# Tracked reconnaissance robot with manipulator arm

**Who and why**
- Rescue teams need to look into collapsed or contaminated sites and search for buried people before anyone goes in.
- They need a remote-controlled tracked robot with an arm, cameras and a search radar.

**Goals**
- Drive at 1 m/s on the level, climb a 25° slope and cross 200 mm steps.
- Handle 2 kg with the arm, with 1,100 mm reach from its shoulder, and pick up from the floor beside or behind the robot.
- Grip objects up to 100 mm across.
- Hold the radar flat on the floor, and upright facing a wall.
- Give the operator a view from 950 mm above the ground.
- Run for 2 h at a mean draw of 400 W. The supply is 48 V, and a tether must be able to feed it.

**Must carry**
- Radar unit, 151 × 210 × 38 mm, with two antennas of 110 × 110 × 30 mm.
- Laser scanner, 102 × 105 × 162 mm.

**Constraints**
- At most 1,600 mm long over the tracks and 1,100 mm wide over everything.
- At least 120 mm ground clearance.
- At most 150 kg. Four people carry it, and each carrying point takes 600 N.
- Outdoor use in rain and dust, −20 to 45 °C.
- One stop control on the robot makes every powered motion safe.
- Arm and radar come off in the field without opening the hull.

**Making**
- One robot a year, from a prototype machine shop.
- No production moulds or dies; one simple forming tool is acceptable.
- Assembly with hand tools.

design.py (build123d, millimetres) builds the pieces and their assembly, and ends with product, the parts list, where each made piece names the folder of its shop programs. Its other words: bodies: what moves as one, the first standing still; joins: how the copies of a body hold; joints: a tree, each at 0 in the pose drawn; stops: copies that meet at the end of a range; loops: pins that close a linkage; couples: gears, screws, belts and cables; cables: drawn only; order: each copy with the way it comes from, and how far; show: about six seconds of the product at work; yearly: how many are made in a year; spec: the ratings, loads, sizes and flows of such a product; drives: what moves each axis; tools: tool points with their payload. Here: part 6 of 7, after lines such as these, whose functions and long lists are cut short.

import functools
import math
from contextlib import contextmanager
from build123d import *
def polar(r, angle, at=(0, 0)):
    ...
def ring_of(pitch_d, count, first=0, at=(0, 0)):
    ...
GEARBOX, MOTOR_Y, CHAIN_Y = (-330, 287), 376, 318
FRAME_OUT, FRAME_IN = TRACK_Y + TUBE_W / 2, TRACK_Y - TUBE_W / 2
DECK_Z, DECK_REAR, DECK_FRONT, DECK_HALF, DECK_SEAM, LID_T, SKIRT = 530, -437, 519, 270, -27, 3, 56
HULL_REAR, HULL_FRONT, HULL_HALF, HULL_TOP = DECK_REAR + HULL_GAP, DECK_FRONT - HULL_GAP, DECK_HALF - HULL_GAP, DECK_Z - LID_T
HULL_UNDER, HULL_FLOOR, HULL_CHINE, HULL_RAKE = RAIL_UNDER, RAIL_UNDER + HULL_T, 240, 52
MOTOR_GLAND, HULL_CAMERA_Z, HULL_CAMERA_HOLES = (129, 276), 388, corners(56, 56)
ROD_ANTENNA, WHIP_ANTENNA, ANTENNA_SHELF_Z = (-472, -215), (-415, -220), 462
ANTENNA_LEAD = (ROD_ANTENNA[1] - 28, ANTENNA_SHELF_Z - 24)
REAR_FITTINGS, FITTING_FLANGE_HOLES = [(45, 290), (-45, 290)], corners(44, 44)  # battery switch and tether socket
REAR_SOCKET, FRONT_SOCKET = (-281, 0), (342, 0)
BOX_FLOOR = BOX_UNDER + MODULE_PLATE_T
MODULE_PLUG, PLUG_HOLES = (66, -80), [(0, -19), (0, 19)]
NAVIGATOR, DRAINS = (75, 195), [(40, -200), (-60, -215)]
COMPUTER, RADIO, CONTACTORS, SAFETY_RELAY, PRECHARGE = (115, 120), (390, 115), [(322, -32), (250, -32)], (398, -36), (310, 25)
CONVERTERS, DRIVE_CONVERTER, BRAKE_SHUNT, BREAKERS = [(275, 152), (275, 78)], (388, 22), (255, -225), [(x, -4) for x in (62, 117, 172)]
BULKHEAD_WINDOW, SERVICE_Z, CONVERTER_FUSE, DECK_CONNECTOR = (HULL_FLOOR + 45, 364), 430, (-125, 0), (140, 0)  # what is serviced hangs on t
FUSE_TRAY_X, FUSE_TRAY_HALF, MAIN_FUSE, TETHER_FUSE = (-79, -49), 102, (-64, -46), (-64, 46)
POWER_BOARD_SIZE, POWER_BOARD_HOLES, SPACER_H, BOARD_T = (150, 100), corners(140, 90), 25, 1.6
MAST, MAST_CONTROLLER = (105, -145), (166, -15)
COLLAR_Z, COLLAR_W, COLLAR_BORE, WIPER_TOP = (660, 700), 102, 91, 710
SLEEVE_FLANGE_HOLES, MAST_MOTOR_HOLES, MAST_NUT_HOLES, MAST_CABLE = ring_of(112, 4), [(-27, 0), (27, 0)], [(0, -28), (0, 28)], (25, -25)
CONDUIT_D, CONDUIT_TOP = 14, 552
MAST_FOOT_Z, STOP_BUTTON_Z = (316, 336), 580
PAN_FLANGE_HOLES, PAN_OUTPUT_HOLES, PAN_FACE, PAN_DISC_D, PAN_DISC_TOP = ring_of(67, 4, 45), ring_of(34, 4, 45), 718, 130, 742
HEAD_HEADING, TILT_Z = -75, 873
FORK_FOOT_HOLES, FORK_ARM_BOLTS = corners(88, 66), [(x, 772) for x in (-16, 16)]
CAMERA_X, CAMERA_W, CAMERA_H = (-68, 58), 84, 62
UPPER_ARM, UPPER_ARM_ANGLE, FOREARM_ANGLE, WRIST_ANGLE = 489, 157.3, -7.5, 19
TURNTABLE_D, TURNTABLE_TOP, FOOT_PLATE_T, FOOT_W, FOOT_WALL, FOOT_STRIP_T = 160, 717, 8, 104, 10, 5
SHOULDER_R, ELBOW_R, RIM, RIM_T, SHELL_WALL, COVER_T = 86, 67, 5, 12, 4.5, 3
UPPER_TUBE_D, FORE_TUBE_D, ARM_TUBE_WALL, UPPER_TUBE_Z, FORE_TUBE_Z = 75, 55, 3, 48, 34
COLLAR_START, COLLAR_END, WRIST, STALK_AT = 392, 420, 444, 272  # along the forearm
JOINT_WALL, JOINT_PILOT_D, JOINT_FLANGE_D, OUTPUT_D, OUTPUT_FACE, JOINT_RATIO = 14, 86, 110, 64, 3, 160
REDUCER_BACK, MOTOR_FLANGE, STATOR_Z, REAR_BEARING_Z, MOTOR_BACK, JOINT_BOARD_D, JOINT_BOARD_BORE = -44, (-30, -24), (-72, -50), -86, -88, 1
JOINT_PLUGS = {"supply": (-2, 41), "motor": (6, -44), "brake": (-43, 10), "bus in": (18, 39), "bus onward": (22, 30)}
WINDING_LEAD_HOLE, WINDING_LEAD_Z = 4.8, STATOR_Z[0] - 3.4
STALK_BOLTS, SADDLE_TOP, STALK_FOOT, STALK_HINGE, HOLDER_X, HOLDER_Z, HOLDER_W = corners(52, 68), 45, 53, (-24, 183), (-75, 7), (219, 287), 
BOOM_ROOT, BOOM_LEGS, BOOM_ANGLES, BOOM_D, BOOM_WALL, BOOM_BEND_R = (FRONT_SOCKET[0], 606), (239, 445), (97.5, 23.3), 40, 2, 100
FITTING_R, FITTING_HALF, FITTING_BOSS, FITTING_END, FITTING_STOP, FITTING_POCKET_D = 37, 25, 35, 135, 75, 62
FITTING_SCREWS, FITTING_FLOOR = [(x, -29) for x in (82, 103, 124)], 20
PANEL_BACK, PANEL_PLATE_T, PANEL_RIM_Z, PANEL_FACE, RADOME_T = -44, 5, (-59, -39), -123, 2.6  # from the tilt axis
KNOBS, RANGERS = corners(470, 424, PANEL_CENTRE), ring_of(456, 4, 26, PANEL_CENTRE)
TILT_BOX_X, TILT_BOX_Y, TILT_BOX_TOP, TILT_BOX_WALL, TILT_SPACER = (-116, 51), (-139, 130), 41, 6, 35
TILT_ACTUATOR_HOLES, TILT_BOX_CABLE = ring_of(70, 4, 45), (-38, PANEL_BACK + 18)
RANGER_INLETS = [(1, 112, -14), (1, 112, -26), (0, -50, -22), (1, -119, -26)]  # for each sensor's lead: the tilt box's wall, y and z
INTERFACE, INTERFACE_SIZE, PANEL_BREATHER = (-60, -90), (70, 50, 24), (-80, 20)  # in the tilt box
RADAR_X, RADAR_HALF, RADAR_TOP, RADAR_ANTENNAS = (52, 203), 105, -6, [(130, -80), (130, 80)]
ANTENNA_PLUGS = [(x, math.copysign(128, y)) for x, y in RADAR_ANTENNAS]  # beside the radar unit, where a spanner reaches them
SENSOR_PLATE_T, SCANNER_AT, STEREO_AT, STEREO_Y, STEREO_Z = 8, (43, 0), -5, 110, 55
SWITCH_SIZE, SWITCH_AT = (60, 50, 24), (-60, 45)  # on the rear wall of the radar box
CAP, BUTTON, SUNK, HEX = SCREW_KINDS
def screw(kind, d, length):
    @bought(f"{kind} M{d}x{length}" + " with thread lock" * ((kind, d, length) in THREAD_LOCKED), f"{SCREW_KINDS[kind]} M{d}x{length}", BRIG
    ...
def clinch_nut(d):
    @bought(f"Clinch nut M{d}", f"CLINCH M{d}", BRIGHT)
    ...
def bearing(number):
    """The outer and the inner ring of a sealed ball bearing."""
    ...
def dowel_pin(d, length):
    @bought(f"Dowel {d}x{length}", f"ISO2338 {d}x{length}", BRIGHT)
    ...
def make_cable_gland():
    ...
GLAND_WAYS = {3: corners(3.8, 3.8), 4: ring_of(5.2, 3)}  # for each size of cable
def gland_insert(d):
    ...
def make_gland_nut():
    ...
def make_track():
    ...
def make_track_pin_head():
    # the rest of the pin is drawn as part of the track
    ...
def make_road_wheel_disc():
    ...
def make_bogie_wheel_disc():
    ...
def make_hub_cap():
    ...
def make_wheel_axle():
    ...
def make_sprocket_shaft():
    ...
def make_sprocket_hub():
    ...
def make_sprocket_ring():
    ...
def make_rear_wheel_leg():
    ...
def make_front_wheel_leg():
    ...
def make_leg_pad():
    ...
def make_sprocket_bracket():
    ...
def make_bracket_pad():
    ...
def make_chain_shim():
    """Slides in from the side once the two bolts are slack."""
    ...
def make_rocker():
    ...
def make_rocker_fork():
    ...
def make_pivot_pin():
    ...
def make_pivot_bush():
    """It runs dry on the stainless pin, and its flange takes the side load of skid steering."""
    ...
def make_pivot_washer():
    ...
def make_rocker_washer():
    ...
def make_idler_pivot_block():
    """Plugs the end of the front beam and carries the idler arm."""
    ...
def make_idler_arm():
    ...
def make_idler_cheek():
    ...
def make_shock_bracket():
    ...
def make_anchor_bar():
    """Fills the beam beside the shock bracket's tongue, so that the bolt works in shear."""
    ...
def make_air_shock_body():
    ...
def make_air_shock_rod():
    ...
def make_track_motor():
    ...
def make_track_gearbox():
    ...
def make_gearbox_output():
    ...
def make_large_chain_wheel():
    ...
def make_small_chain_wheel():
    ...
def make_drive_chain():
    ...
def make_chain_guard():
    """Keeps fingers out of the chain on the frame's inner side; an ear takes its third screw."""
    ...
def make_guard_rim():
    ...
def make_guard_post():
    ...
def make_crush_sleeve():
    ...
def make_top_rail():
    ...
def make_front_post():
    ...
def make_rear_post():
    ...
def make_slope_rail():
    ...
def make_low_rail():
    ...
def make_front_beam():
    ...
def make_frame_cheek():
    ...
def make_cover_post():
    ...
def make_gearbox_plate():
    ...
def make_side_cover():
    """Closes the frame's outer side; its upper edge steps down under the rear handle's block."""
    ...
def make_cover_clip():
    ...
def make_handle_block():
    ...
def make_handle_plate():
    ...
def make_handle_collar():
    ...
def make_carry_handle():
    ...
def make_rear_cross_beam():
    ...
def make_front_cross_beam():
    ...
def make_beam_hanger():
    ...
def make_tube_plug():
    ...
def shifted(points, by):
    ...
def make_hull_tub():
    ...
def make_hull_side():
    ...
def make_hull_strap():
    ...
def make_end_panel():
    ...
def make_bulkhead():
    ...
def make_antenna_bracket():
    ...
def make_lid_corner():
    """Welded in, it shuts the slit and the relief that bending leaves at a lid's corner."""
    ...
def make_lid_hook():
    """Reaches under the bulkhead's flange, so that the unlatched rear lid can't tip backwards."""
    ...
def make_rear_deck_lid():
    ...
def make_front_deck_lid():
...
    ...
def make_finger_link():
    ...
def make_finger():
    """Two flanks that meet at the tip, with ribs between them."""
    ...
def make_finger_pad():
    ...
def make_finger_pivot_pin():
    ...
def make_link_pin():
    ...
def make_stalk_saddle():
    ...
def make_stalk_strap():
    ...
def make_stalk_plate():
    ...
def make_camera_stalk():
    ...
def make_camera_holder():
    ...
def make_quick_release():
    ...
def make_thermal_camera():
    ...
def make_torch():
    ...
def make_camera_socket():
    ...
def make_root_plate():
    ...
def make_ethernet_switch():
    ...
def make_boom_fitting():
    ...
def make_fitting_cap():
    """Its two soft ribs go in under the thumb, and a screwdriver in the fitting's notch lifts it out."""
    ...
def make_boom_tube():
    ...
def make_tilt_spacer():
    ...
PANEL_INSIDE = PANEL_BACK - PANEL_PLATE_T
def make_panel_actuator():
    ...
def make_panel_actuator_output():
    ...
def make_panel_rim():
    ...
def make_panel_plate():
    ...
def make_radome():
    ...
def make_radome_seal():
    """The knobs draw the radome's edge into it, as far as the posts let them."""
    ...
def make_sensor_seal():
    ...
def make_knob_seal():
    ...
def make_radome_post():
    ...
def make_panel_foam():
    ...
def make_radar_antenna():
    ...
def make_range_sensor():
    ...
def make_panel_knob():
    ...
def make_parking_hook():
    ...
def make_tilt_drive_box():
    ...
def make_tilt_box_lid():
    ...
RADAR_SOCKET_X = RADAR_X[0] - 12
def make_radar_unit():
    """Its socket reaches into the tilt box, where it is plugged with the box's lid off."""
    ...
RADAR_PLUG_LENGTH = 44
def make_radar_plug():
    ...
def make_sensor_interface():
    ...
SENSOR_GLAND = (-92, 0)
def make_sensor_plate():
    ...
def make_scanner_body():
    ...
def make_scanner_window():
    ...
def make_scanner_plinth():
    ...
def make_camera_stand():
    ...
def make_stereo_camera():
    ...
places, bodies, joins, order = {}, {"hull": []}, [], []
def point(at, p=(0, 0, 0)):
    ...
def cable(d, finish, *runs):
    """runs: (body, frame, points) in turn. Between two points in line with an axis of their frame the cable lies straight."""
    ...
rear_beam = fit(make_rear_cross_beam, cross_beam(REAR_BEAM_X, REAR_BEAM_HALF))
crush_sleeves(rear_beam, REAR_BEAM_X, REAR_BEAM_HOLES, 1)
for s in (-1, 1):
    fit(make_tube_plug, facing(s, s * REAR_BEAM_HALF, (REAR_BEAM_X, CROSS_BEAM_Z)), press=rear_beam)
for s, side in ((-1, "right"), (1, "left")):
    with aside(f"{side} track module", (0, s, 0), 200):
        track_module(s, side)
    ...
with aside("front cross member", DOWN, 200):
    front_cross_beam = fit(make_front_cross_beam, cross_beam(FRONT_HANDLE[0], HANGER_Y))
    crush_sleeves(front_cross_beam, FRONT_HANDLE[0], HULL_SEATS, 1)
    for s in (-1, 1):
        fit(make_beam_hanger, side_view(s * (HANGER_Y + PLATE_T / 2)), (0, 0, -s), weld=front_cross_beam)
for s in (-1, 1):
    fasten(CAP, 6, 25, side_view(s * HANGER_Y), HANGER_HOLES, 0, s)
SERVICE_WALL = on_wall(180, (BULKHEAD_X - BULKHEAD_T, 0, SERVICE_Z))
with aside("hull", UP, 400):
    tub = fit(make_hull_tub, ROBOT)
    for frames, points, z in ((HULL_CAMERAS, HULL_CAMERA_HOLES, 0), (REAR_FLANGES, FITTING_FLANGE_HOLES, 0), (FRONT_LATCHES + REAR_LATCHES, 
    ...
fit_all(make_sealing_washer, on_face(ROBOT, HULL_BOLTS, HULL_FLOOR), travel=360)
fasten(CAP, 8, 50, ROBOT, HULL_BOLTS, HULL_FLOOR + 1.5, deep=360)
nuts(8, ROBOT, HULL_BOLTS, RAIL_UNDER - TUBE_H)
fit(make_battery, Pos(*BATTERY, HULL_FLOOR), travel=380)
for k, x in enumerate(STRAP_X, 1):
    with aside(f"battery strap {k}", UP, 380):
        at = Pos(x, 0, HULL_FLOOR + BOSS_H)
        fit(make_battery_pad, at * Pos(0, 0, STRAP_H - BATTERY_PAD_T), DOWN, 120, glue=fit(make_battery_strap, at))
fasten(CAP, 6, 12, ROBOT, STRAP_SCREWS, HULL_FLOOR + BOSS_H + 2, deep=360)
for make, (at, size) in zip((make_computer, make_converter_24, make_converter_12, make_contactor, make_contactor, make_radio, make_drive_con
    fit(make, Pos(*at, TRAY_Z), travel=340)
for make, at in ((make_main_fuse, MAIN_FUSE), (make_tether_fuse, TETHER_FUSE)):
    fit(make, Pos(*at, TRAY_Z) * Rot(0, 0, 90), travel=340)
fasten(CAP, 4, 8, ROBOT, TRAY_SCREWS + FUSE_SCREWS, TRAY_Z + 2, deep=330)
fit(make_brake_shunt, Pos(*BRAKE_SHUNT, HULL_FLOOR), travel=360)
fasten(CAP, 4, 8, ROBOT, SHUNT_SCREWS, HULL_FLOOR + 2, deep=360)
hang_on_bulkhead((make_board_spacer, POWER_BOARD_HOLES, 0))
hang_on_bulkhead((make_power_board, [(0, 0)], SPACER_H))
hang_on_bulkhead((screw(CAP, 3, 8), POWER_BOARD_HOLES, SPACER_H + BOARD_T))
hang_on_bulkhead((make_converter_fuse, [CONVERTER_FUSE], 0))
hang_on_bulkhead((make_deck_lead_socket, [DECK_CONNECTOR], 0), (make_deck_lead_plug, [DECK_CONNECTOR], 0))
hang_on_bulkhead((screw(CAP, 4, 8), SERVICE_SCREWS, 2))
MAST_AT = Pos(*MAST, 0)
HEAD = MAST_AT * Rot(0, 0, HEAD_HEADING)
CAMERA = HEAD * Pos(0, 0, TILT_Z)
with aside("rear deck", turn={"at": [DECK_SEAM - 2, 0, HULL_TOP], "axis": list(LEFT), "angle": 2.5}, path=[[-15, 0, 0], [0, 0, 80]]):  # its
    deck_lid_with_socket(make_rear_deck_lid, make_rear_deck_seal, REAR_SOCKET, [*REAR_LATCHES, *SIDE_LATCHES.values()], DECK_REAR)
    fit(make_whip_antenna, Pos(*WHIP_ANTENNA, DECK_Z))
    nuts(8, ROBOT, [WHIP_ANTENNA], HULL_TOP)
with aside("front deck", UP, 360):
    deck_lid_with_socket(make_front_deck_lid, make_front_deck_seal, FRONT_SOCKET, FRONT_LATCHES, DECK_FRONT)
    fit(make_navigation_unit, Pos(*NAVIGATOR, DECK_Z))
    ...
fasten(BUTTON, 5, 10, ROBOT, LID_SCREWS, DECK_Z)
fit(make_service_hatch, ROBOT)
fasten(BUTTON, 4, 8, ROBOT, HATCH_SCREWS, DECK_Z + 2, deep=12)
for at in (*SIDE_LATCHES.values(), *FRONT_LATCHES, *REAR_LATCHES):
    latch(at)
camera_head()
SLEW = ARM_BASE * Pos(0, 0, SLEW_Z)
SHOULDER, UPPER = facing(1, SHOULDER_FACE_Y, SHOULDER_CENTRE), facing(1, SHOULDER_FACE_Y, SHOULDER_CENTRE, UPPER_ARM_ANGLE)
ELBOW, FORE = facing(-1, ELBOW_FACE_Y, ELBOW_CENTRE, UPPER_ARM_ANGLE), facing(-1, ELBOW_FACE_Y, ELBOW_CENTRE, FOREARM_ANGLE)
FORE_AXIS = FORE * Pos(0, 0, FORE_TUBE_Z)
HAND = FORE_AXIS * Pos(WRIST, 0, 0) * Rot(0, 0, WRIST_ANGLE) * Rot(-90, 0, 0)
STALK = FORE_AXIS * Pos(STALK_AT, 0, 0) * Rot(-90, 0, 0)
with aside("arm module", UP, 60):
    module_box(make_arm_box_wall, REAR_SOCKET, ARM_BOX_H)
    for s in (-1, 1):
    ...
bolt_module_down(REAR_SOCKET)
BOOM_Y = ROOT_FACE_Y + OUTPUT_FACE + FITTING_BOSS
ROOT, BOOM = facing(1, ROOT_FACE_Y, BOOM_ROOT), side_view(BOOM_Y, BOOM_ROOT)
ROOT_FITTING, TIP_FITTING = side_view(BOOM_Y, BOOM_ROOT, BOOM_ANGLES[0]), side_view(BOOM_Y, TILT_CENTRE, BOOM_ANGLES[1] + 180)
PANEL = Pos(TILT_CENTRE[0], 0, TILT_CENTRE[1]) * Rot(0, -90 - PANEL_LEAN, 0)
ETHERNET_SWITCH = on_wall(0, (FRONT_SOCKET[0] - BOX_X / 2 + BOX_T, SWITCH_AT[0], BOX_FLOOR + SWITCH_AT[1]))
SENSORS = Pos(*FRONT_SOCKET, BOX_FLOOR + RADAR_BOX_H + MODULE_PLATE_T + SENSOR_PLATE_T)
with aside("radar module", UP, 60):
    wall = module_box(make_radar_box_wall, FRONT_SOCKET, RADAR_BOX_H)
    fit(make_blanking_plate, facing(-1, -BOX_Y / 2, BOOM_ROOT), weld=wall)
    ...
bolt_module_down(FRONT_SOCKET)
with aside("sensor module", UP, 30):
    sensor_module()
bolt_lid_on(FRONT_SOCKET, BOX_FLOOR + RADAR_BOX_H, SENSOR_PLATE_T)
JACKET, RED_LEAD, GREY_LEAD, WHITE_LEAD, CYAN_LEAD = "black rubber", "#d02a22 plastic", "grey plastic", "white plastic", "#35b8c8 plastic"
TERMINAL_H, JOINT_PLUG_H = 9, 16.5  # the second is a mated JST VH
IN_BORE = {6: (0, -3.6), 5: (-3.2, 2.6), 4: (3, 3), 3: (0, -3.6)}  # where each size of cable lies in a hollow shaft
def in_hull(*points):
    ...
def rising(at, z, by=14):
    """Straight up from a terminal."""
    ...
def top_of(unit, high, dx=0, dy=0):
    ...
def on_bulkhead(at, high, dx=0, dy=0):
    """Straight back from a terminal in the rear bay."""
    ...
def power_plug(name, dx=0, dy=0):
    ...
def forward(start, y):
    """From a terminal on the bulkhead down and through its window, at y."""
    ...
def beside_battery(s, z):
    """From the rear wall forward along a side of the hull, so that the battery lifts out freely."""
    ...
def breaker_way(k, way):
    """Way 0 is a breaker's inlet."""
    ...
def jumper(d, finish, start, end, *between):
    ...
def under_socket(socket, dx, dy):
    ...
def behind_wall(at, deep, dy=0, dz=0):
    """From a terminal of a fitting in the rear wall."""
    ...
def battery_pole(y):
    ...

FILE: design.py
def supply_wiring():
    switch, tether = REAR_FITTINGS
    first, second = CONTACTORS
    jumper(7, RED_LEAD, battery_pole(-15), top_of(MAIN_FUSE, 24, 0, 22))
    jumper(7, RED_LEAD, behind_wall(switch, 48, -8, 8), top_of(MAIN_FUSE, 24, 0, -22), (-358, 0, 320), *beside_battery(-1, 320), (-70, -130, 305))
    jumper(7, RED_LEAD, behind_wall(switch, 48, 8, 8), top_of(first, 64, 0, -12), *beside_battery(1, 335), (-30, 160, 335), (40, 130, 335), (270, -30, 345))
    jumper(7, RED_LEAD, top_of(first, 64, 0, 12), top_of(second, 64, 0, 12))
    jumper(7, RED_LEAD, forward(power_plug("plus"), -72), top_of(second, 64, 0, -12), (190, -62, 335))
    jumper(7, JACKET, battery_pole(15), power_plug("minus"), (-92, -20, 400))
    for dx, dy in ((-6, 12), (6, -12)):
        jumper(3, RED_LEAD, top_of(second, 64, 2, dy), top_of(PRECHARGE, 32, dx))
    jumper(6, RED_LEAD, behind_wall(tether, 30, 7), behind_wall(switch, 48, -8, -8), (-358, 0, 284))
    jumper(6, RED_LEAD, behind_wall(switch, 48, 8, -8), top_of(TETHER_FUSE, 24, 0, 22), (-356, 78, 300), *beside_battery(1, 320), (-70, 130, 305))
    jumper(6, RED_LEAD, top_of(TETHER_FUSE, 24, 0, -22), battery_pole(0))
    jumper(6, JACKET, behind_wall(tether, 30, 0, 9), battery_pole(21), (-375, -53, 303), *beside_battery(-1, 350), (-68, -145, 358), (-81, -26, 370), (-98, 12, 358))
    jumper(5, GREY_LEAD, behind_wall(tether, 30, -7), top_of(RADIO, 34, 0, -15), *beside_battery(-1, 335), (-30, -130, 325), (40, -70, 320), (320, 70, 350))
    jumper(6, JACKET, forward(power_plug("shunt"), 16), rising(shifted([(-40, 0)], BRAKE_SHUNT)[0], HULL_FLOOR + 40), (140, -55, 320), (200, -85, 305), (215, -190, 280))
    jumper(4, JACKET, forward(power_plug("converter"), 36), top_of(DRIVE_CONVERTER, 26, -25), (300, 40, 325))
    jumper(5, RED_LEAD, behind_wall(switch, 48, 8, 5), on_bulkhead(CONVERTER_FUSE, 24, -12), *beside_battery(1, 350), (-70, 160, 410))
    jumper(4, RED_LEAD, forward(on_bulkhead(CONVERTER_FUSE, 24, 12), 112), top_of(CONVERTERS[0], 32, 30), (250, 150, 320))
    jumper(4, JACKET, forward(power_plug("minus", 2), -84), top_of(CONVERTERS[0], 32, 18), (60, -60, 345), (240, 130, 325))
    jumper(5, JACKET, top_of(CONVERTERS[0], 32, -10), top_of(CONVERTERS[1], 26, -10))
    for k, source in enumerate((top_of(CONVERTERS[0], 32, -32), top_of(CONVERTERS[1], 26, -30), top_of(DRIVE_CONVERTER, 26, 10, 12))):
        jumper(5, JACKET, source, breaker_way(k, 0), *(((source[0][0] * share + BREAKERS[k][0] * (1 - share)), source[0][1] * share + 28 * (1 - share), 305) for share in (0.8, 0.2)))
    jumper(5, JACKET, breaker_way(0, 1), top_of(COMPUTER, 58, -30, -20))
    jumper(4, JACKET, breaker_way(0, 2), top_of(SAFETY_RELAY, 52, 18, 14), (110, 0, 315), (370, -10, 330))
    for way in (1, 2):
        jumper(4, JACKET, breaker_way(1, way), top_of(RADIO, 34, -20, -16 * way), (160, 20, 310), (330, 90 - 10 * way, 305))
    for dx, coil in ((-18, top_of(first, 52, 15, 15)), (-6, top_of(second, 52, 15, 0)), (6, top_of(PRECHARGE, 32, 0, 8))):
        jumper(3, JACKET, top_of(SAFETY_RELAY, 52, dx, 14), coil)
    jumper(3, GREY_LEAD, forward(power_plug("safety bus"), 60), top_of(SAFETY_RELAY, 52, -18, 0), (320, -30, 360))


def deck_inlet(k):
    """Up into the underside of the rear lid's connector."""
    x, y, z = point(SERVICE_WALL, (DECK_CONNECTOR[0] + 8 * k - 16, DECK_CONNECTOR[1] - DECK_CONNECTOR_SIZE[1] / 2, DECK_PLUG_Z[0] / 2))
    return rising((x, y), z, -16)


def hull_wiring():
    jumper(5, GREY_LEAD, top_of(COMPUTER, 58, 45, 42), top_of(RADIO, 34, -20, 50))
    jumper(4, GREY_LEAD, top_of(RADIO, 34, 10, 50), rising(NAVIGATOR, DECK_Z - 12, -20), (340, 185, 380), (130, 200, 440))
    jumper(4, GREY_LEAD, forward(power_plug("computer bus"), 84), top_of(COMPUTER, 58, -60, -42), (48, 80, 318))
    for k, (d, finish, name) in enumerate(((7, JACKET, "arm"), (3, GREY_LEAD, "arm bus"))):
        jumper(d, finish, power_plug(name), deck_inlet(k), (-68, -50, 368 - 10 * k), (-30, 8 * -k - 112, 370 - 8 * k))
    for k, (d, finish, source) in enumerate(((4, JACKET, breaker_way(2, 4)), (4, JACKET, breaker_way(1, 4)), (5, GREY_LEAD, top_of(RADIO, 34, -10, 10))), 2):
        jumper(d, finish, source, deck_inlet(k), *[(300, 60, 350)] * (d == 5), (70, -58, 300 + 6 * k), (24, -104 - 8 * k, 335), (-2, -120 - 8 * k, 352))
    loop = [(-150, -178, 400), (-290, -196, 378), (-360, -125, 385), (-300, -76, 400), (-226, -78, 440)]  # 650 long, so that the lid lifts half a metre before it is unplugged
    jumper(12, JACKET, on_bulkhead(DECK_CONNECTOR, DECK_PLUG_Z[1]), under_socket(REAR_SOCKET, 0, 0), *loop)
    for k, (d, finish, source, dx, dy) in enumerate(((7, JACKET, forward(power_plug("radar"), -12), 0, -5), (3, GREY_LEAD, forward(power_plug("radar bus"), 76), 0, 0.5), (4, JACKET, breaker_way(0, 3), 6, 1), (4, JACKET, breaker_way(1, 3), -6, 1))):
        jumper(d, finish, source, under_socket(FRONT_SOCKET, dx, dy), (200, 10 + 8 * k, 375), (360, 8 * k - 60, 420))
    jumper(5, GREY_LEAD, top_of(RADIO, 34, 10, 10), under_socket(FRONT_SOCKET, 0, 5.5), (395, 60, 370), (400, -46, 430))
    for way, x, between in ((1, HULL_FRONT - 45, [(370, 90, 340)]), (-1, HULL_REAR + 45, [(250, 130, 340), (40, 150, 345), (-30, 175, 345), *beside_battery(1, 365)[::-1], (-345, 40, 385)])):
        jumper(5, GREY_LEAD, top_of(RADIO, 34, 10 * way, 30), [(x, 0, HULL_CAMERA_Z), (x - 20 * way, 0, HULL_CAMERA_Z)], *between)
    aft = [(300, 120, 350), (60, -50, 352), (0, -100, 345), (-90, -215, 365)]
    jumper(3, JACKET, top_of(RADIO, 34, 22, 52), rising(ROD_ANTENNA, ANTENNA_SHELF_Z - 15, -3), *aft, (HULL_REAR + 40, *ANTENNA_LEAD), (HULL_REAR - 8, *ANTENNA_LEAD))
    jumper(3, JACKET, top_of(RADIO, 34, 22, 42), rising(WHIP_ANTENNA, DECK_Z - 15, -20), *[(x, y, z + 4) for x, y, z in aft], (-370, -225, 455))
    for s, side in ((-1, "right"), (1, "left")):
        for finish, (dx, dz) in zip((RED_LEAD, JACKET, "#e8c51c plastic", "#2a6fd0 plastic"), GLAND_WAYS[3]):
            x, z = MOTOR_GLAND[0] + dx, MOTOR_GLAND[1] + dz
            plug = power_plug(f"{side} track", 2 * dz) if dx < 0 else power_plug(f"{side} track bus", dz)
            cable(3, finish, in_hull(*forward(plug, s * (48 + 2 * dx + dz)), (28, s * 110, z + 34), (30, s * 176, z + 4), (70, s * 200, z - 2), (x - 18, s * 204, z), (x, s * (HULL_HALF - 30), z), (x, s * (HULL_HALF + 27), z), (x - 30, s * (FRAME_IN - 22 + dx), z + 5),
                                     (60, s * (FRAME_IN - 8 + dx), z + 18), (GEARBOX[0] + 345, s * (MOTOR_Y - 20 + dx), z + 30), (GEARBOX[0] + 331, s * (MOTOR_Y - 20 + dx), z + 30)))


def up_the_mast(way):
    """Through the conduit, and on as one strand of a twin coil that stretches with the mast."""
    x, y = MAST_CABLE[0], MAST_CABLE[1] + 2.5 * way
    coil = [(*polar(22, 45 + 90 * k), CONDUIT_TOP + 26 + 2.4 * (k - way)) for k in range(20)]
    return ("hull", MAST_AT, [(110, y + 15, 260), (65, y, 205), (x, y, 250), (x, y, CONDUIT_TOP), *coil[:10]]), ("mast", MAST_AT, coil[10:])


def mast_wiring():
    beneath, pan_under, bolts_z = [rising(shifted([at], MAST_CONTROLLER)[0], DECK_Z, -30) for at in ring_of(11, 4)], WIPER_TOP - 56, FORK_ARM_BOLTS[0][1]
    jumper(5, JACKET, breaker_way(2, 1), beneath[0], (185, 0, 400))
    jumper(4, GREY_LEAD, forward(power_plug("mast bus"), 68), beneath[2], (110, 25, 400))
    cable(5, JACKET, in_hull(*beneath[1], (175, -62, 330)), ("hull", MAST_AT, [(62, 40, 250), (36, 0, 228), (18, 0, 228)]))
    for dx in (-5, 5):
        cable(4, JACKET, ("hull", MAST_AT, [(dx, -68, STOP_BUTTON_Z - 4), (dx, -58, STOP_BUTTON_Z - 30), (dx, -58, DECK_Z - 60), (85 + dx, -60, 400), (240 + dx, 60, 360)]), in_hull(*top_of(SAFETY_RELAY, 52, dx, -14)[::-1]))
    cable(4, JACKET, in_hull(*beneath[3], (215, -90, 400)), *up_the_mast(-1), ("mast", MAST_AT, rising((20, 4), pan_under, -10)[::-1]))
    cable(4, JACKET, ("mast", MAST_AT, [*rising((-22, 0), pan_under, -8), (-11, 2, pan_under - 20), (0, 2.5, pan_under - 8), (0, 2.5, pan_under + 6)]),
          ("camera pan", HEAD, [(0, 2.5, PAN_FACE), (0, 2.5, PAN_DISC_TOP), (0, 26, bolts_z), (0, 50, bolts_z), (12, 64, 795), (12, 64, TILT_Z - 22)]))
    cable(4, GREY_LEAD, in_hull(*top_of(RADIO, 34, -20, -48), (300, 20, 360), (235, -90, 340)), *up_the_mast(1), ("mast", MAST_AT, [(0, -2.5, pan_under - 6), (0, -2.5, pan_under + 6)]),
          ("camera pan", HEAD, [(0, -2.5, PAN_FACE), (0, -2.5, PAN_DISC_TOP), (0, -26, bolts_z), (0, -50, bolts_z), (0, -70, 795), (0, -73, TILT_Z - 15), (0, -58, TILT_Z), (0, -50, TILT_Z)]),
          ("camera tilt", CAMERA, [(0, 4 - CAMERA_W / 2, 0), (-11, -29.5, 0), (-48, -29.5, 0), (sum(ENCODER_X) / 2, -19, 0)]))
    cable(3, JACKET, ("camera tilt", CAMERA, [(ENCODER_X[1], 0, 0), (ENCODER_X[1] + 8, 0, 0)]))
    cable(3, JACKET, ("camera tilt", CAMERA, [(sum(ENCODER_X) / 2, 0, 19), (-50, 0, 25), (-4, 0, 25), (5, 0, CAMERA_H / 2)]))


def joint_plug(name, dx=0):
    """Up into a terminal of a joint's board, in the joint's own axes."""
    x, y = JOINT_PLUGS[name]
    return [(x + dx, -y, JOINT_BOARD_Z - BOARD_T - JOINT_PLUG_H - by) for by in (2, 0)]


def joint_wiring(body, at, supply=True):
    """Winding, brake and bus leads; gives the harness's way on, from the board toward the hollow shaft."""
    back, rim = JOINT_BOARD_Z - BOARD_T - JOINT_PLUG_H - 12, JOINT_BOARD_D / 2 + 4
    cable(4, JACKET, (body, at, [(0, 29, WINDING_LEAD_Z), (0, 43, WINDING_LEAD_Z), (0, rim, STATOR_Z[0] - 16), (-10, rim - 1, JOINT_BOARD_Z - 12), (-7, rim - 7, back), *joint_plug("motor")]))
    cable(2.5, RED_LEAD, (body, at, [(-33, 0, BRAKE_BACK + 4), (-44, 0, BRAKE_BACK + 4), (-rim, 0, JOINT_BOARD_Z + 2), (-rim, 4, JOINT_BOARD_Z - 16), (6 - rim, -2, back + 1), *joint_plug("brake")]))
    fork = (0, -22, back)
    cable(2.5, GREY_LEAD, (body, at, [*joint_plug("bus onward")[::-1], (11, -26, back - 1), fork]))
    if supply:
        cable(4, JACKET, (body, at, [*joint_plug("supply", 4)[::-1], fork]))
    return body, at, [fork]


def through_shaft(d, at, fixed, turning, out):
    """Along a joint's axis, where the cable twists, to the height out above the reducer."""
    u, v = IN_BORE[d]
    return (fixed, at, [(u, v, JOINT_BOARD_Z - 8), (u, v, JOINT_BOARD_Z + 20)]), (turning, at, [(u, v, -10), (u, v, out)])


def from_module_plug(socket, dx=0, dy=0):
    return rising(shifted([(dx, dy)], shifted([MODULE_PLUG], socket)[0])[0], BOX_FLOOR + 14)


def into_shoulder(d):
    u, v = IN_BORE[d]
    return *through_shaft(d, SLEW, "hull", "arm base", TURNTABLE_FACE + FOOT_PLATE_T), ("arm base", SHOULDER, [(u, 112 - v, -118), (u, SHOULDER_R + 6, DRUM_CABLE_Z + v), (u, SHOULDER_R - 20, DRUM_CABLE_Z + v)])


def along_upper_arm(d):
    u, v = IN_BORE[d]
    return *through_shaft(d, SHOULDER, "arm base", "shoulder", 20), ("shoulder", UPPER, [(x, 2 * u, UPPER_TUBE_Z + v) for x in (34, UPPER_ARM - 85)])


def along_forearm(d, end):
    u, v = IN_BORE[d]
    return *through_shaft(d, ELBOW, "shoulder", "elbow", 10), ("elbow", FORE_AXIS, [(x, u, v) for x in (28, end)])


def past_the_boards(d, start):
    """From the module's plug to the elbow's shaft, touching no board."""
    u, v = IN_BORE[d]
    return (in_hull(*from_module_plug(REAR_SOCKET, *start)), ("hull", SLEW, [(90, v - 22, -108), (58, v - 12, -135), (u + 22, v, -148)]), *into_shoulder(d), ("arm base", SHOULDER, [(u, 30, DRUM_CABLE_Z + v)]),
            *along_upper_arm(d), ("shoulder", ELBOW, [(-64, 12 + u, -114), (-42, 10 + u, -139), (u - 20, v + 3, -141)]))


def arm_wiring():
    cable(6, JACKET, in_hull(*from_module_plug(REAR_SOCKET, 0, -4)), ("hull", SLEW, [(92, -45, -106), (58, -58, -132), (18, -48, -155), *joint_plug("supply", -4)]))
    cable(6, JACKET, joint_wiring("hull", SLEW), *into_shoulder(6), ("arm base", SHOULDER, [(-8, -15, DRUM_CABLE_Z - 4), *joint_plug("supply", -4)]))
    cable(6, JACKET, joint_wiring("arm base", SHOULDER), *along_upper_arm(6), ("shoulder", ELBOW, [(-62, -14, -116), (-30, -34, -143), *joint_plug("supply", -4)]))
    for d, finish, start in ((3, GREY_LEAD, [joint_wiring("shoulder", ELBOW, supply=False)]), (4, RED_LEAD, past_the_boards(4, (4, 3)))):
        u, v = IN_BORE[d]
        cable(d, finish, *start, *along_forearm(d, COLLAR_END + 6), ("elbow", HAND, [(x, -v, u) for x in (0, 38)]))
    cable(5, GREY_LEAD, *past_the_boards(5, (-3, 3)), *along_forearm(5, STALK_AT - 25), ("elbow", FORE_AXIS, [(STALK_AT, 0, FORE_TUBE_D / 2 - 8)]))
    tail = (-118, 0, 238)
    cable(5, WHITE_LEAD, ("elbow", STALK, [(0, -45.5, 0), (2, -56, 8), (14, -42, 50), (27, -18, 88), (24, 12, 100), (-15, 20, 106), (-85, 10, 135)]), ("stalk camera", STALK, [(-118, 2, 195), tail]))
    cable(8, RED_LEAD, ("stalk camera", STALK, [(-120, 0, 222), tail, (-106, 0, 252)]))
    cable(6, JACKET, ("stalk camera", STALK, [(-106, 0, 252), (-85, 0, 246), (-56, 0, 246)]))
    cable(4, JACKET, ("stalk camera", STALK, [(-106, 0, 252), (-88, 0, 278), (-74, 0, HOLDER_Z[1] + 12), (-60, 0, HOLDER_Z[1] + 12)]))


def switch_port(k):
    return "hull", ETHERNET_SWITCH, [(11 * k - 22, 0, SWITCH_SIZE[2] + by) for by in (0, 10)]


def along_boom(d, side):
    straight = BOOM_BEND_R * math.tan(math.radians((BOOM_ANGLES[0] - BOOM_ANGLES[1]) / 2))
    return (*through_shaft(d, ROOT, "hull", "boom", OUTPUT_FACE + FITTING_BOSS - FITTING_FLOOR), ("boom", ROOT_FITTING, [(20, side, 0), (BOOM_LEGS[0] - straight, side, 0)]),
            ("boom", TIP_FITTING, [(BOOM_LEGS[1] - straight, -side, 0), (20, -side, 0), (0, -side, FITTING_FLOOR), (0, -side, FITTING_BOSS + TILT_SPACER + 30)]), ("panel tilt", TIP_FITTING, [(0, -side, BOOM_Y - y) for y in (60, 15)]))


def radar_wiring():
    cable(5, GREY_LEAD, switch_port(0), in_hull((330, -85, 605), *from_module_plug(FRONT_SOCKET, 0, -3)[::-1]))
    cable(6, JACKET, in_hull(*from_module_plug(FRONT_SOCKET, 0, 4), (385, -30, 640)), ("hull", ROOT, joint_plug("supply", -4)))
    cable(6, JACKET, joint_wiring("hull", ROOT), *along_boom(6, -3), ("panel tilt", PANEL, [(-13, -8, 0), (-26, 12, 0), (-26, 24, 0)]))
    plug_end, interface_top = RADAR_SOCKET_X - RADAR_PLUG_LENGTH, PANEL_BACK + INTERFACE_SIZE[2]
    cable(5, GREY_LEAD, switch_port(1), in_hull((310, -40, 596)), *along_boom(5, 3), ("panel tilt", PANEL, [(-18, -6, -10), (-36, -24, -20), (plug_end - 14, *TILT_BOX_CABLE), (plug_end, *TILT_BOX_CABLE)]))
    cable(4, JACKET, ("panel tilt", PANEL, [(-26, 24, -14), (-26, 14, -14), (-56, -20, -28), *((INTERFACE[0], INTERFACE[1] + INTERFACE_SIZE[1] / 2 + by, -32) for by in (12, 0))]))
    for x, y in ANTENNA_PLUGS:
        side = math.copysign(RADAR_HALF, y)
        cable(3, JACKET, ("panel tilt", PANEL, [(x, y, PANEL_INSIDE), (x, y, -34), (x, 1.1 * side, -22), (x, side, -22)]))
    outside = [[(250, 112, -18), (205, 114, -14)], [(-19, 243, -32), (56, 243, -32), (90, 160, -30)], [(-142, -78, -24)], [(160, -175, -4), (105, -125, -10)]]
    inside = [[(39.5, 100, -18), (38, 0, -8), (10, -70, 0)], [(36, 100, -28), (36, 30, -24), (30, -20, -4), (0, -64, 4)], [(-92, -56, -12)], [(20, -116, -14)]]
    for (x, y), (wall, at_y, z), before, after, port in zip(RANGERS, RANGER_INLETS, outside, inside, (8, -8, -24, 24)):
        through_wall = [(TILT_BOX_X[wall] + (2 * wall - 1) * by, at_y, z) for by in (10, -TILT_BOX_WALL - 2)]
        cable(3, CYAN_LEAD, ("panel tilt", PANEL, [(x, y, PANEL_INSIDE), (x, y, PANEL_BACK + 3), *before, *through_wall, *after, *rising(shifted([(port, 0)], INTERFACE)[0], interface_top)[::-1]]))
    x, y = SENSOR_GLAND
    ends = [((STEREO_AT - 90, s * STEREO_Y, STEREO_Z + 26), JACKET) for s in (-1, 1)] + [((SCANNER_AT[0] - 72, 0, 60), GREY_LEAD)]
    for k, (((ex, ey, ez), finish), (dx, dy)) in enumerate(zip(ends, GLAND_WAYS[4][::-1]), 2):
        loop = [(x - 32, 0.4 * ey, 36), (x - 56, 0.85 * ey, 52), (ex - 20, ey, ez)] if ey else [(ex - 35, 0, ez)]
        cable(4, finish, switch_port(k), in_hull((270 + 4 * k, 6 * k - 46, 608)), ("hull", SENSORS, [(x + dx, dy, -35), (x + dx, dy, 27), *loop, (ex, ey, ez)]))


supply_wiring()
hull_wiring()
mast_wiring()
arm_wiring()
radar_wiring()


if __name__ == "__main__":
    assembly = Compound(children=[
        places["Rear cross beam"][0] * make_rear_cross_beam(),  # Rear cross beam-1
        *[at * make_crush_sleeve() for at in places["Crush sleeve"]],  # Crush sleeve
        *[at * make_tube_plug() for at in places["Tube plug"]],  # Tube plug
        *[at * make_low_rail() for at in places["Low rail"]],  # Low rail
        *[at * make_slope_rail() for at in places["Slope rail"]],  # Slope rail
        *[at * make_rear_post() for at in places["Rear post"]],  # Rear post
        *[at * make_front_post() for at in places["Front post"]],  # Front post
        *[at * make_top_rail() for at in places["Top rail"]],  # Top rail
        *[at * make_leg_pad() for at in places["Leg pad"]],  # Leg pad
        *[at * make_bracket_pad() for at in places["Bracket pad"]],  # Bracket pad
        *[at * make_gearbox_plate() for at in places["Gearbox plate"]],  # Gearbox plate
        *[at * make_frame_cheek() for at in places["Frame cheek"]],  # Frame cheek
        *[at * make_front_beam() for at in places["Front beam"]],  # Front beam
        *[at * make_anchor_bar() for at in places["Anchor bar"]],  # Anchor bar
        *[at * make_cover_post() for at in places["Cover post"]],  # Cover post
        *[at * make_idler_pivot_block() for at in places["Idler pivot block"]],  # Idler pivot block
        *[at * make_pivot_bush() for at in places["Pivot bush"]],  # Pivot bush
        *[at * make_rear_wheel_leg() for at in places["Rear wheel leg"]],  # Rear wheel leg
        *[at * make_wheel_axle() for at in places["Wheel axle"]],  # Wheel axle
        *[at * make_road_wheel_disc() for at in places["Road wheel disc"]],  # Road wheel disc
        *[at * make_hub_cap() for at in places["Hub cap"]],  # Hub cap
        *[at * make_front_wheel_leg() for at in places["Front wheel leg"]],  # Front wheel leg
        *[at * make_rocker_fork() for at in places["Rocker fork"]],  # Rocker fork
        *[at * make_rocker() for at in places["Rocker"]],  # Rocker
        *[at * make_bogie_wheel_disc() for at in places["Bogie wheel disc"]],  # Bogie wheel disc
        *[at * make_pivot_pin() for at in places["Pivot pin"]],  # Pivot pin
        *[at * make_rocker_washer() for at in places["Rocker washer"]],  # Rocker washer
        *[at * make_idler_arm() for at in places["Idler arm"]],  # Idler arm
        *[at * make_idler_cheek() for at in places["Idler cheek"]],  # Idler cheek
        *[at * make_pivot_washer() for at in places["Pivot washer"]],  # Pivot washer
        *[at * make_shock_bracket() for at in places["Shock bracket"]],  # Shock bracket
        *[at * make_air_shock_body() for at in places["Air shock body"]],  # Air shock body
        *[at * make_air_shock_rod() for at in places["Air shock rod"]],  # Air shock rod
        *[at * make_chain_shim() for at in places["Chain shim"]],  # Chain shim
        *[at * make_sprocket_bracket() for at in places["Sprocket bracket"]],  # Sprocket bracket
        *[at * make_sprocket_shaft() for at in places["Sprocket shaft"]],  # Sprocket shaft
        *[at * make_sprocket_hub() for at in places["Sprocket hub"]],  # Sprocket hub
        *[at * make_sprocket_ring() for at in places["Sprocket ring"]],  # Sprocket ring
        *[at * make_large_chain_wheel() for at in places["Large chain wheel"]],  # Large chain wheel
        *[at * make_track_motor() for at in places["Track motor"]],  # Track motor
        *[at * make_track_gearbox() for at in places["Track gearbox"]],  # Track gearbox
        *[at * make_gearbox_output() for at in places["Gearbox output"]],  # Gearbox output
        *[at * make_small_chain_wheel() for at in places["Small chain wheel"]],  # Small chain wheel

        *[at * make_drive_chain() for at in places["Drive chain"]],  # Drive chain
        *[at * make_guard_post() for at in places["Guard post"]],  # Guard post
        *[at * make_chain_guard() for at in places["Chain guard"]],  # Chain guard
        *[at * make_guard_rim() for at in places["Guard rim"]],  # Guard rim
        *[at * make_track() for at in places["Track"]],  # Track
        *[at * make_track_pin_head() for at in places["Track pin head"]],  # Track pin head
        *[at * make_side_cover() for at in places["Side cover"]],  # Side cover
        *[at * make_cover_clip() for at in places["Cover clip"]],  # Cover clip
        *[at * make_handle_block() for at in places["Handle block"]],  # Handle block
        *[at * make_handle_plate() for at in places["Handle plate"]],  # Handle plate
        *[at * make_handle_collar() for at in places["Handle collar"]],  # Handle collar
        *[at * make_carry_handle() for at in places["Carry handle"]],  # Carry handle
        places["Front cross beam"][0] * make_front_cross_beam(),  # Front cross beam-1
        *[at * make_beam_hanger() for at in places["Beam hanger"]],  # Beam hanger
        places["Hull tub"][0] * make_hull_tub(),  # Hull tub-1
        places["Fuse tray"][0] * make_fuse_tray(),  # Fuse tray-1
        places["Electronics tray"][0] * make_electronics_tray(),  # Electronics tray-1
        places["Bulkhead"][0] * make_bulkhead(),  # Bulkhead-1
        *[at * make_strap_boss() for at in places["Strap boss"]],  # Strap boss
        *[at * make_hull_side() for at in places["Hull side"]],  # Hull side
        *[at * make_hull_strap() for at in places["Hull strap"]],  # Hull strap
        *[at * make_end_panel() for at in places["End panel"]],  # End panel
        places["Antenna bracket"][0] * make_antenna_bracket(),  # Antenna bracket-1
        places["Seam seal"][0] * make_seam_seal(),  # Seam seal-1
        *[at * make_cable_gland() for at in places["Cable gland"]],  # Cable gland
        *[at * make_gland_nut() for at in places["Gland nut"]],  # Gland nut
        *[at * make_hull_camera() for at in places["Hull camera"]],  # Hull camera
        places["Battery switch"][0] * make_battery_switch(),  # Battery switch-1
        places["Tether socket"][0] * make_tether_socket(),  # Tether socket-1
        *[at * make_drain_valve() for at in places["Drain valve"]],  # Drain valve
        places["Rod antenna"][0] * make_rod_antenna(),  # Rod antenna-1
        *[at * make_sealing_washer() for at in places["Sealing washer"]],  # Sealing washer
        places["Battery"][0] * make_battery(),  # Battery-1
        *[at * make_battery_strap() for at in places["Battery strap"]],  # Battery strap
        *[at * make_battery_pad() for at in places["Battery pad"]],  # Battery pad
        places["Computer"][0] * make_computer(),  # Computer-1
        places["Converter 24 V"][0] * make_converter_24(),  # Converter 24 V-1
        places["Converter 12 V"][0] * make_converter_12(),  # Converter 12 V-1
        *[at * make_contactor() for at in places["Contactor"]],  # Contactor
        places["Radio"][0] * make_radio(),  # Radio-1
        places["Converter fuse"][0] * make_converter_fuse(),  # Converter fuse-1
        places["Drive converter"][0] * make_drive_converter(),  # Drive converter-1
        places["Safety relay"][0] * make_safety_relay(),  # Safety relay-1
        places["Precharge relay"][0] * make_precharge_relay(),  # Precharge relay-1
        places["Main fuse"][0] * make_main_fuse(),  # Main fuse-1
        places["Tether fuse"][0] * make_tether_fuse(),  # Tether fuse-1
        places["Brake shunt"][0] * make_brake_shunt(),  # Brake shunt-1
        *[at * make_board_spacer() for at in places["Board spacer"]],  # Board spacer
        places["Power board"][0] * make_power_board(),  # Power board-1
        *[at * make_branch_breaker() for at in places["Branch breaker"]],  # Branch breaker
        places["Deck lead socket"][0] * make_deck_lead_socket(),  # Deck lead socket-1
        places["Deck lead plug"][0] * make_deck_lead_plug(),  # Deck lead plug-1
        places["Rear deck lid"][0] * make_rear_deck_lid(),  # Rear deck lid-1
        *[at * make_lid_corner() for at in places["Lid corner"]],  # Lid corner
        places["Deck socket"][0] * make_deck_socket(),  # Deck socket-1
        places["Front deck socket"][0] * make_front_deck_socket(),  # Front deck socket-1
        *[at * make_deck_rib() for at in places["Deck rib"]],  # Deck rib
        *[at * make_lid_hook() for at in places["Lid hook"]],  # Lid hook
        places["Rear deck seal"][0] * make_rear_deck_seal(),  # Rear deck seal-1
        *[at * make_socket_seal() for at in places["Socket seal"]],  # Socket seal
        *[at * make_guide_pin() for at in places["Guide pin"]],  # Guide pin
        *[at * make_module_socket() for at in places["Module socket"]],  # Module socket
        places["Whip antenna"][0] * make_whip_antenna(),  # Whip antenna-1
        places["Front deck lid"][0] * make_front_deck_lid(),  # Front deck lid-1
        places["Front deck seal"][0] * make_front_deck_seal(),  # Front deck seal-1
        places["Navigation unit"][0] * make_navigation_unit(),  # Navigation unit-1
        places["Pedestal top"][0] * make_pedestal_top(),  # Pedestal top-1
        places["Mast sleeve"][0] * make_mast_sleeve(),  # Mast sleeve-1
        places["Sleeve flange"][0] * make_sleeve_flange(),  # Sleeve flange-1
        places["Pedestal right half"][0] * make_pedestal_right_half(),  # Pedestal right half-1
        places["Pedestal left half"][0] * make_pedestal_left_half(),  # Pedestal left half-1
        places["Pedestal foot"][0] * make_pedestal_foot(),  # Pedestal foot-1
        places["Stop contact block"][0] * make_stop_contact_block(),  # Stop contact block-1
        places["Stop button"][0] * make_stop_button(),  # Stop button-1
        places["Mast column"][0] * make_mast_column(),  # Mast column-1
        places["Column foot"][0] * make_column_foot(),  # Column foot-1
        places["Column cap"][0] * make_column_cap(),  # Column cap-1
        places["Mast slide foot"][0] * make_mast_slide_foot(),  # Mast slide foot-1
        places["Mast motor"][0] * make_mast_motor(),  # Mast motor-1
        places["Mast lead screw"][0] * make_mast_lead_screw(),  # Mast lead screw-1
        places["Mast nut"][0] * make_mast_nut(),  # Mast nut-1
        places["Mast motor plate"][0] * make_mast_motor_plate(),  # Mast motor plate-1
        places["Mast conduit"][0] * make_mast_conduit(),  # Mast conduit-1
        places["Mast collar"][0] * make_mast_collar(),  # Mast collar-1
        places["Mast liner"][0] * make_mast_liner(),  # Mast liner-1
        places["Mast wiper"][0] * make_mast_wiper(),  # Mast wiper-1
        places["Wiper plate"][0] * make_wiper_plate(),  # Wiper plate-1
        places["Mast controller"][0] * make_mast_controller(),  # Mast controller-1
        places["Service hatch"][0] * make_service_hatch(),  # Service hatch-1
        *[at * make_toggle_latch() for at in places["Toggle latch"]],  # Toggle latch
        places["Pan actuator"][0] * make_pan_actuator(),  # Pan actuator-1
        places["Pan output"][0] * make_pan_output(),  # Pan output-1
        places["Pan disc"][0] * make_pan_disc(),  # Pan disc-1
        places["Fork foot"][0] * make_fork_foot(),  # Fork foot-1
        *[at * make_fork_arm() for at in places["Fork arm"]],  # Fork arm
        places["Tilt bush"][0] * make_tilt_bush(),  # Tilt bush-1
        places["Camera housing"][0] * make_camera_housing(),  # Camera housing-1
        places["Zoom camera"][0] * make_zoom_camera(),  # Zoom camera-1
        places["Video encoder"][0] * make_video_encoder(),  # Video encoder-1
        places["Camera lid"][0] * make_camera_lid(),  # Camera lid-1
        places["Overview camera"][0] * make_overview_camera(),  # Overview camera-1
        places["Lens bezel"][0] * make_lens_bezel(),  # Lens bezel-1
        places["Lens ring"][0] * make_lens_ring(),  # Lens ring-1
        places["Camera window"][0] * make_camera_window(),  # Camera window-1
        places["Tilt trunnion"][0] * make_tilt_trunnion(),  # Tilt trunnion-1
        places["Tilt actuator"][0] * make_tilt_actuator(),  # Tilt actuator-1
        places["Tilt output"][0] * make_tilt_output(),  # Tilt output-1
        *[at * make_fork_cover() for at in places["Fork cover"]],  # Fork cover
        places["Module base"][0] * make_module_base(),  # Module base-1
        places["Radar module base"][0] * make_radar_module_base(),  # Radar module base-1
        *[at * make_latch_tab() for at in places["Latch tab"]],  # Latch tab
        *[at * make_arm_box_wall() for at in places["Arm box wall"]],  # Arm box wall
        *[at * make_module_flange() for at in places["Module flange"]],  # Module flange
        *[at * make_module_plug() for at in places["Module plug"]],  # Module plug
        places["Arm box lid"][0] * make_arm_box_lid(),  # Arm box lid-1
        *[at * make_reducer_housing() for at in places["Reducer housing"]],  # Reducer housing
        *[at * make_reducer_output() for at in places["Reducer output"]],  # Reducer output
        *[at * make_wave_generator() for at in places["Wave generator"]],  # Wave generator
        *[at * make_rotor_shaft() for at in places["Rotor shaft"]],  # Rotor shaft
        *[at * make_joint_rotor() for at in places["Joint rotor"]],  # Joint rotor
        *[at * make_motor_housing() for at in places["Motor housing"]],  # Motor housing
        *[at * make_joint_stator() for at in places["Joint stator"]],  # Joint stator
        *[at * make_brake_magnet() for at in places["Brake magnet"]],  # Brake magnet
        *[at * make_brake_disc() for at in places["Brake disc"]],  # Brake disc
        *[at * make_brake_hub() for at in places["Brake hub"]],  # Brake hub
        *[at * make_encoder_ring() for at in places["Encoder ring"]],  # Encoder ring
        *[at * make_joint_board() for at in places["Joint board"]],  # Joint board
        *[at * make_encoder_head() for at in places["Encoder head"]],  # Encoder head
        places["Turntable"][0] * make_turntable(),  # Turntable-1
        *[at * make_joint_seal() for at in places["Joint seal"]],  # Joint seal
        *[at * make_wear_ring() for at in places["Wear ring"]],  # Wear ring
        places["Foot plate"][0] * make_foot_plate(),  # Foot plate-1
        places["Foot upstand"][0] * make_foot_upstand(),  # Foot upstand-1
        *[at * make_foot_side() for at in places["Foot side"]],  # Foot side
        places["Foot end"][0] * make_foot_end(),  # Foot end-1
        places["Shoulder drum"][0] * make_shoulder_drum(),  # Shoulder drum-1
        places["Drum face"][0] * make_drum_face(),  # Drum face-1
        *[at * make_foot_strip() for at in places["Foot strip"]],  # Foot strip
        places["Shoulder cover"][0] * make_shoulder_cover(),  # Shoulder cover-1
        places["Shoulder housing"][0] * make_shoulder_housing(),  # Shoulder housing-1
        places["Upper arm tube"][0] * make_upper_arm_tube(),  # Upper arm tube-1
        places["Elbow housing"][0] * make_elbow_housing(),  # Elbow housing-1
        places["Elbow drum"][0] * make_elbow_drum(),  # Elbow drum-1
        places["Large teardrop cover"][0] * make_large_teardrop_cover(),  # Large teardrop cover-1
        *[at * make_small_teardrop_cover() for at in places["Small teardrop cover"]],  # Small teardrop cover
        places["Forearm housing"][0] * make_forearm_housing(),  # Forearm housing-1
        places["Forearm tube"][0] * make_forearm_tube(),  # Forearm tube-1
        places["Wrist collar"][0] * make_wrist_collar(),  # Wrist collar-1
        places["Wrist wedge"][0] * make_wrist_wedge(),  # Wrist wedge-1
        places["Gripper flange"][0] * make_gripper_flange(),  # Gripper flange-1
        places["Gripper body"][0] * make_gripper_body(),  # Gripper body-1
        places["Gripper head"][0] * make_gripper_head(),  # Gripper head-1
        places["Gripper motor"][0] * make_gripper_motor(),  # Gripper motor-1
        places["Gripper screw"][0] * make_gripper_screw(),  # Gripper screw-1
        places["Gripper nut"][0] * make_gripper_nut(),  # Gripper nut-1
        places["Screw bearing"][0] * make_screw_bearing(),  # Screw bearing-1
        *[at * make_finger_link() for at in places["Finger link"]],  # Finger link
        *[at * make_link_pin() for at in places["Link pin"]],  # Link pin
        *[at * make_finger() for at in places["Finger"]],  # Finger
        *[at * make_finger_pad() for at in places["Finger pad"]],  # Finger pad
        *[at * make_finger_pivot_pin() for at in places["Finger pivot pin"]],  # Finger pivot pin
        *[at * make_gripper_end_plate() for at in places["Gripper end plate"]],  # Gripper end plate
        places["Camera socket"][0] * make_camera_socket(),  # Camera socket-1
        places["Stalk saddle"][0] * make_stalk_saddle(),  # Stalk saddle-1
        places["Stalk plate"][0] * make_stalk_plate(),  # Stalk plate-1
        places["Camera stalk"][0] * make_camera_stalk(),  # Camera stalk-1
        places["Stalk strap"][0] * make_stalk_strap(),  # Stalk strap-1
        places["Camera holder"][0] * make_camera_holder(),  # Camera holder-1
        places["Thermal camera"][0] * make_thermal_camera(),  # Thermal camera-1
        places["Torch"][0] * make_torch(),  # Torch-1
        places["Quick release"][0] * make_quick_release(),  # Quick release-1
        *[at * make_radar_box_wall() for at in places["Radar box wall"]],  # Radar box wall
        places["Blanking plate"][0] * make_blanking_plate(),  # Blanking plate-1
        places["Ethernet switch"][0] * make_ethernet_switch(),  # Ethernet switch-1
        places["Root plate"][0] * make_root_plate(),  # Root plate-1
        *[at * make_boom_fitting() for at in places["Boom fitting"]],  # Boom fitting
        *[at * make_fitting_cap() for at in places["Fitting cap"]],  # Fitting cap
        places["Boom tube"][0] * make_boom_tube(),  # Boom tube-1
        places["Panel rim"][0] * make_panel_rim(),  # Panel rim-1
        places["Panel plate"][0] * make_panel_plate(),  # Panel plate-1
        places["Tilt drive box"][0] * make_tilt_drive_box(),  # Tilt drive box-1
        places["Panel actuator"][0] * make_panel_actuator(),  # Panel actuator-1
        places["Panel actuator output"][0] * make_panel_actuator_output(),  # Panel actuator output-1
        places["Tilt box lid"][0] * make_tilt_box_lid(),  # Tilt box lid-1
        places["Radar unit"][0] * make_radar_unit(),  # Radar unit-1
        places["Radar plug"][0] * make_radar_plug(),  # Radar plug-1
        places["Sensor interface"][0] * make_sensor_interface(),  # Sensor interface-1
        *[at * make_parking_hook() for at in places["Parking hook"]],  # Parking hook
        *[at * make_range_sensor() for at in places["Range sensor"]],  # Range sensor
        *[at * make_radar_antenna() for at in places["Radar antenna"]],  # Radar antenna
        *[at * make_panel_foam() for at in places["Panel foam"]],  # Panel foam
        places["Radome"][0] * make_radome(),  # Radome-1
        places["Radome seal"][0] * make_radome_seal(),  # Radome seal-1
        *[at * make_sensor_seal() for at in places["Sensor seal"]],  # Sensor seal
        *[at * make_knob_seal() for at in places["Knob seal"]],  # Knob seal
        *[at * make_radome_post() for at in places["Radome post"]],  # Radome post
        *[at * make_panel_knob() for at in places["Panel knob"]],  # Panel knob
        places["Tilt spacer"][0] * make_tilt_spacer(),  # Tilt spacer-1
        places["Sensor plate"][0] * make_sensor_plate(),  # Sensor plate-1
        places["Scanner plinth"][0] * make_scanner_plinth(),  # Scanner plinth-1
        places["Scanner body"][0] * make_scanner_body(),  # Scanner body-1
        places["Scanner window"][0] * make_scanner_window(),  # Scanner window-1
        *[at * make_camera_stand() for at in places["Camera stand"]],  # Camera stand
        *[at * make_stereo_camera() for at in places["Stereo camera"]],  # Stereo camera
        *[at * bearing("6004")[1]() for at in places["Bearing 6004 inner ring"]],  # Bearing 6004 inner ring
        *[at * bearing("6004")[0]() for at in places["Bearing 6004 outer ring"]],  # Bearing 6004 outer ring
        *[at * bearing("6305")[1]() for at in places["Bearing 6305 inner ring"]],  # Bearing 6305 inner ring
        *[at * bearing("6305")[0]() for at in places["Bearing 6305 outer ring"]],  # Bearing 6305 outer ring
        *[at * bearing("6805")[1]() for at in places["Bearing 6805 inner ring"]],  # Bearing 6805 inner ring
        *[at * bearing("6805")[0]() for at in places["Bearing 6805 outer ring"]],  # Bearing 6805 outer ring
        *[at * screw(BUTTON, 3, 10)() for at in places["Button screw M3x10"]],  # Button screw M3x10
        *[at * screw(BUTTON, 3, 12)() for at in places["Button screw M3x12"]],  # Button screw M3x12
        *[at * screw(BUTTON, 3, 16)() for at in places["Button screw M3x16"]],  # Button screw M3x16
        *[at * screw(BUTTON, 3, 8)() for at in places["Button screw M3x8"]],  # Button screw M3x8
        *[at * screw(BUTTON, 4, 10)() for at in places["Button screw M4x10"]],  # Button screw M4x10
        *[at * screw(BUTTON, 4, 12)() for at in places["Button screw M4x12"]],  # Button screw M4x12
        *[at * screw(BUTTON, 4, 16)() for at in places["Button screw M4x16"]],  # Button screw M4x16
        *[at * screw(BUTTON, 4, 8)() for at in places["Button screw M4x8"]],  # Button screw M4x8
        *[at * screw(BUTTON, 5, 10)() for at in places["Button screw M5x10"]],  # Button screw M5x10
        *[at * screw(BUTTON, 5, 12)() for at in places["Button screw M5x12"]],  # Button screw M5x12
        *[at * screw(BUTTON, 6, 16)() for at in places["Button screw M6x16"]],  # Button screw M6x16
        *[at * screw(BUTTON, 6, 25)() for at in places["Button screw M6x25"]],  # Button screw M6x25
        *[at * screw(BUTTON, 6, 30)() for at in places["Button screw M6x30"]],  # Button screw M6x30
        *[at * screw(BUTTON, 8, 45)() for at in places["Button screw M8x45"]],  # Button screw M8x45
        *[at * screw(BUTTON, 8, 60)() for at in places["Button screw M8x60"]],  # Button screw M8x60
        *[at * screw(CAP, 10, 20)() for at in places["Cap screw M10x20 with thread lock"]],  # Cap screw M10x20 with thread lock
        *[at * screw(CAP, 10, 25)() for at in places["Cap screw M10x25 with thread lock"]],  # Cap screw M10x25 with thread lock
        *[at * screw(CAP, 10, 35)() for at in places["Cap screw M10x35 with thread lock"]],  # Cap screw M10x35 with thread lock
        *[at * screw(CAP, 10, 70)() for at in places["Cap screw M10x70 with thread lock"]],  # Cap screw M10x70 with thread lock
        *[at * screw(CAP, 3, 10)() for at in places["Cap screw M3x10"]],  # Cap screw M3x10
        *[at * screw(CAP, 3, 12)() for at in places["Cap screw M3x12"]],  # Cap screw M3x12
        *[at * screw(CAP, 3, 20)() for at in places["Cap screw M3x20"]],  # Cap screw M3x20
        *[at * screw(CAP, 3, 8)() for at in places["Cap screw M3x8"]],  # Cap screw M3x8
        *[at * screw(CAP, 4, 10)() for at in places["Cap screw M4x10"]],  # Cap screw M4x10
        *[at * screw(CAP, 4, 12)() for at in places["Cap screw M4x12"]],  # Cap screw M4x12
        *[at * screw(CAP, 4, 40)() for at in places["Cap screw M4x40"]],  # Cap screw M4x40
        *[at * screw(CAP, 4, 8)() for at in places["Cap screw M4x8"]],  # Cap screw M4x8
        *[at * screw(CAP, 5, 10)() for at in places["Cap screw M5x10"]],  # Cap screw M5x10
        *[at * screw(CAP, 5, 12)() for at in places["Cap screw M5x12"]],  # Cap screw M5x12
        *[at * screw(CAP, 5, 16)() for at in places["Cap screw M5x16"]],  # Cap screw M5x16
        *[at * screw(CAP, 5, 20)() for at in places["Cap screw M5x20"]],  # Cap screw M5x20
        *[at * screw(CAP, 5, 25)() for at in places["Cap screw M5x25"]],  # Cap screw M5x25
        *[at * screw(CAP, 5, 30)() for at in places["Cap screw M5x30"]],  # Cap screw M5x30
        *[at * screw(CAP, 5, 35)() for at in places["Cap screw M5x35"]],  # Cap screw M5x35
        *[at * screw(CAP, 5, 50)() for at in places["Cap screw M5x50"]],  # Cap screw M5x50
        *[at * screw(CAP, 5, 70)() for at in places["Cap screw M5x70"]],  # Cap screw M5x70
        *[at * screw(CAP, 6, 12)() for at in places["Cap screw M6x12"]],  # Cap screw M6x12
        *[at * screw(CAP, 6, 16)() for at in places["Cap screw M6x16"]],  # Cap screw M6x16
        *[at * screw(CAP, 6, 25)() for at in places["Cap screw M6x25"]],  # Cap screw M6x25
        *[at * screw(CAP, 6, 60)() for at in places["Cap screw M6x60"]],  # Cap screw M6x60
        *[at * screw(CAP, 8, 100)() for at in places["Cap screw M8x100"]],  # Cap screw M8x100
        *[at * screw(CAP, 8, 16)() for at in places["Cap screw M8x16 with thread lock"]],  # Cap screw M8x16 with thread lock
        *[at * screw(CAP, 8, 50)() for at in places["Cap screw M8x50"]],  # Cap screw M8x50
        *[at * clinch_nut(3)() for at in places["Clinch nut M3"]],  # Clinch nut M3
        *[at * clinch_nut(4)() for at in places["Clinch nut M4"]],  # Clinch nut M4
        *[at * clinch_nut(5)() for at in places["Clinch nut M5"]],  # Clinch nut M5
        *[at * dowel_pin(10, 30)() for at in places["Dowel 10x30"]],  # Dowel 10x30
        *[at * dowel_pin(4, 12)() for at in places["Dowel 4x12"]],  # Dowel 4x12
        *[at * dowel_pin(6, 14)() for at in places["Dowel 6x14"]],  # Dowel 6x14
        *[at * dowel_pin(6, 50)() for at in places["Dowel 6x50"]],  # Dowel 6x50
        places["Gland insert 3x4"][0] * gland_insert(4)(),  # Gland insert 3x4-1
        *[at * gland_insert(3)() for at in places["Gland insert 4x3"]],  # Gland insert 4x3
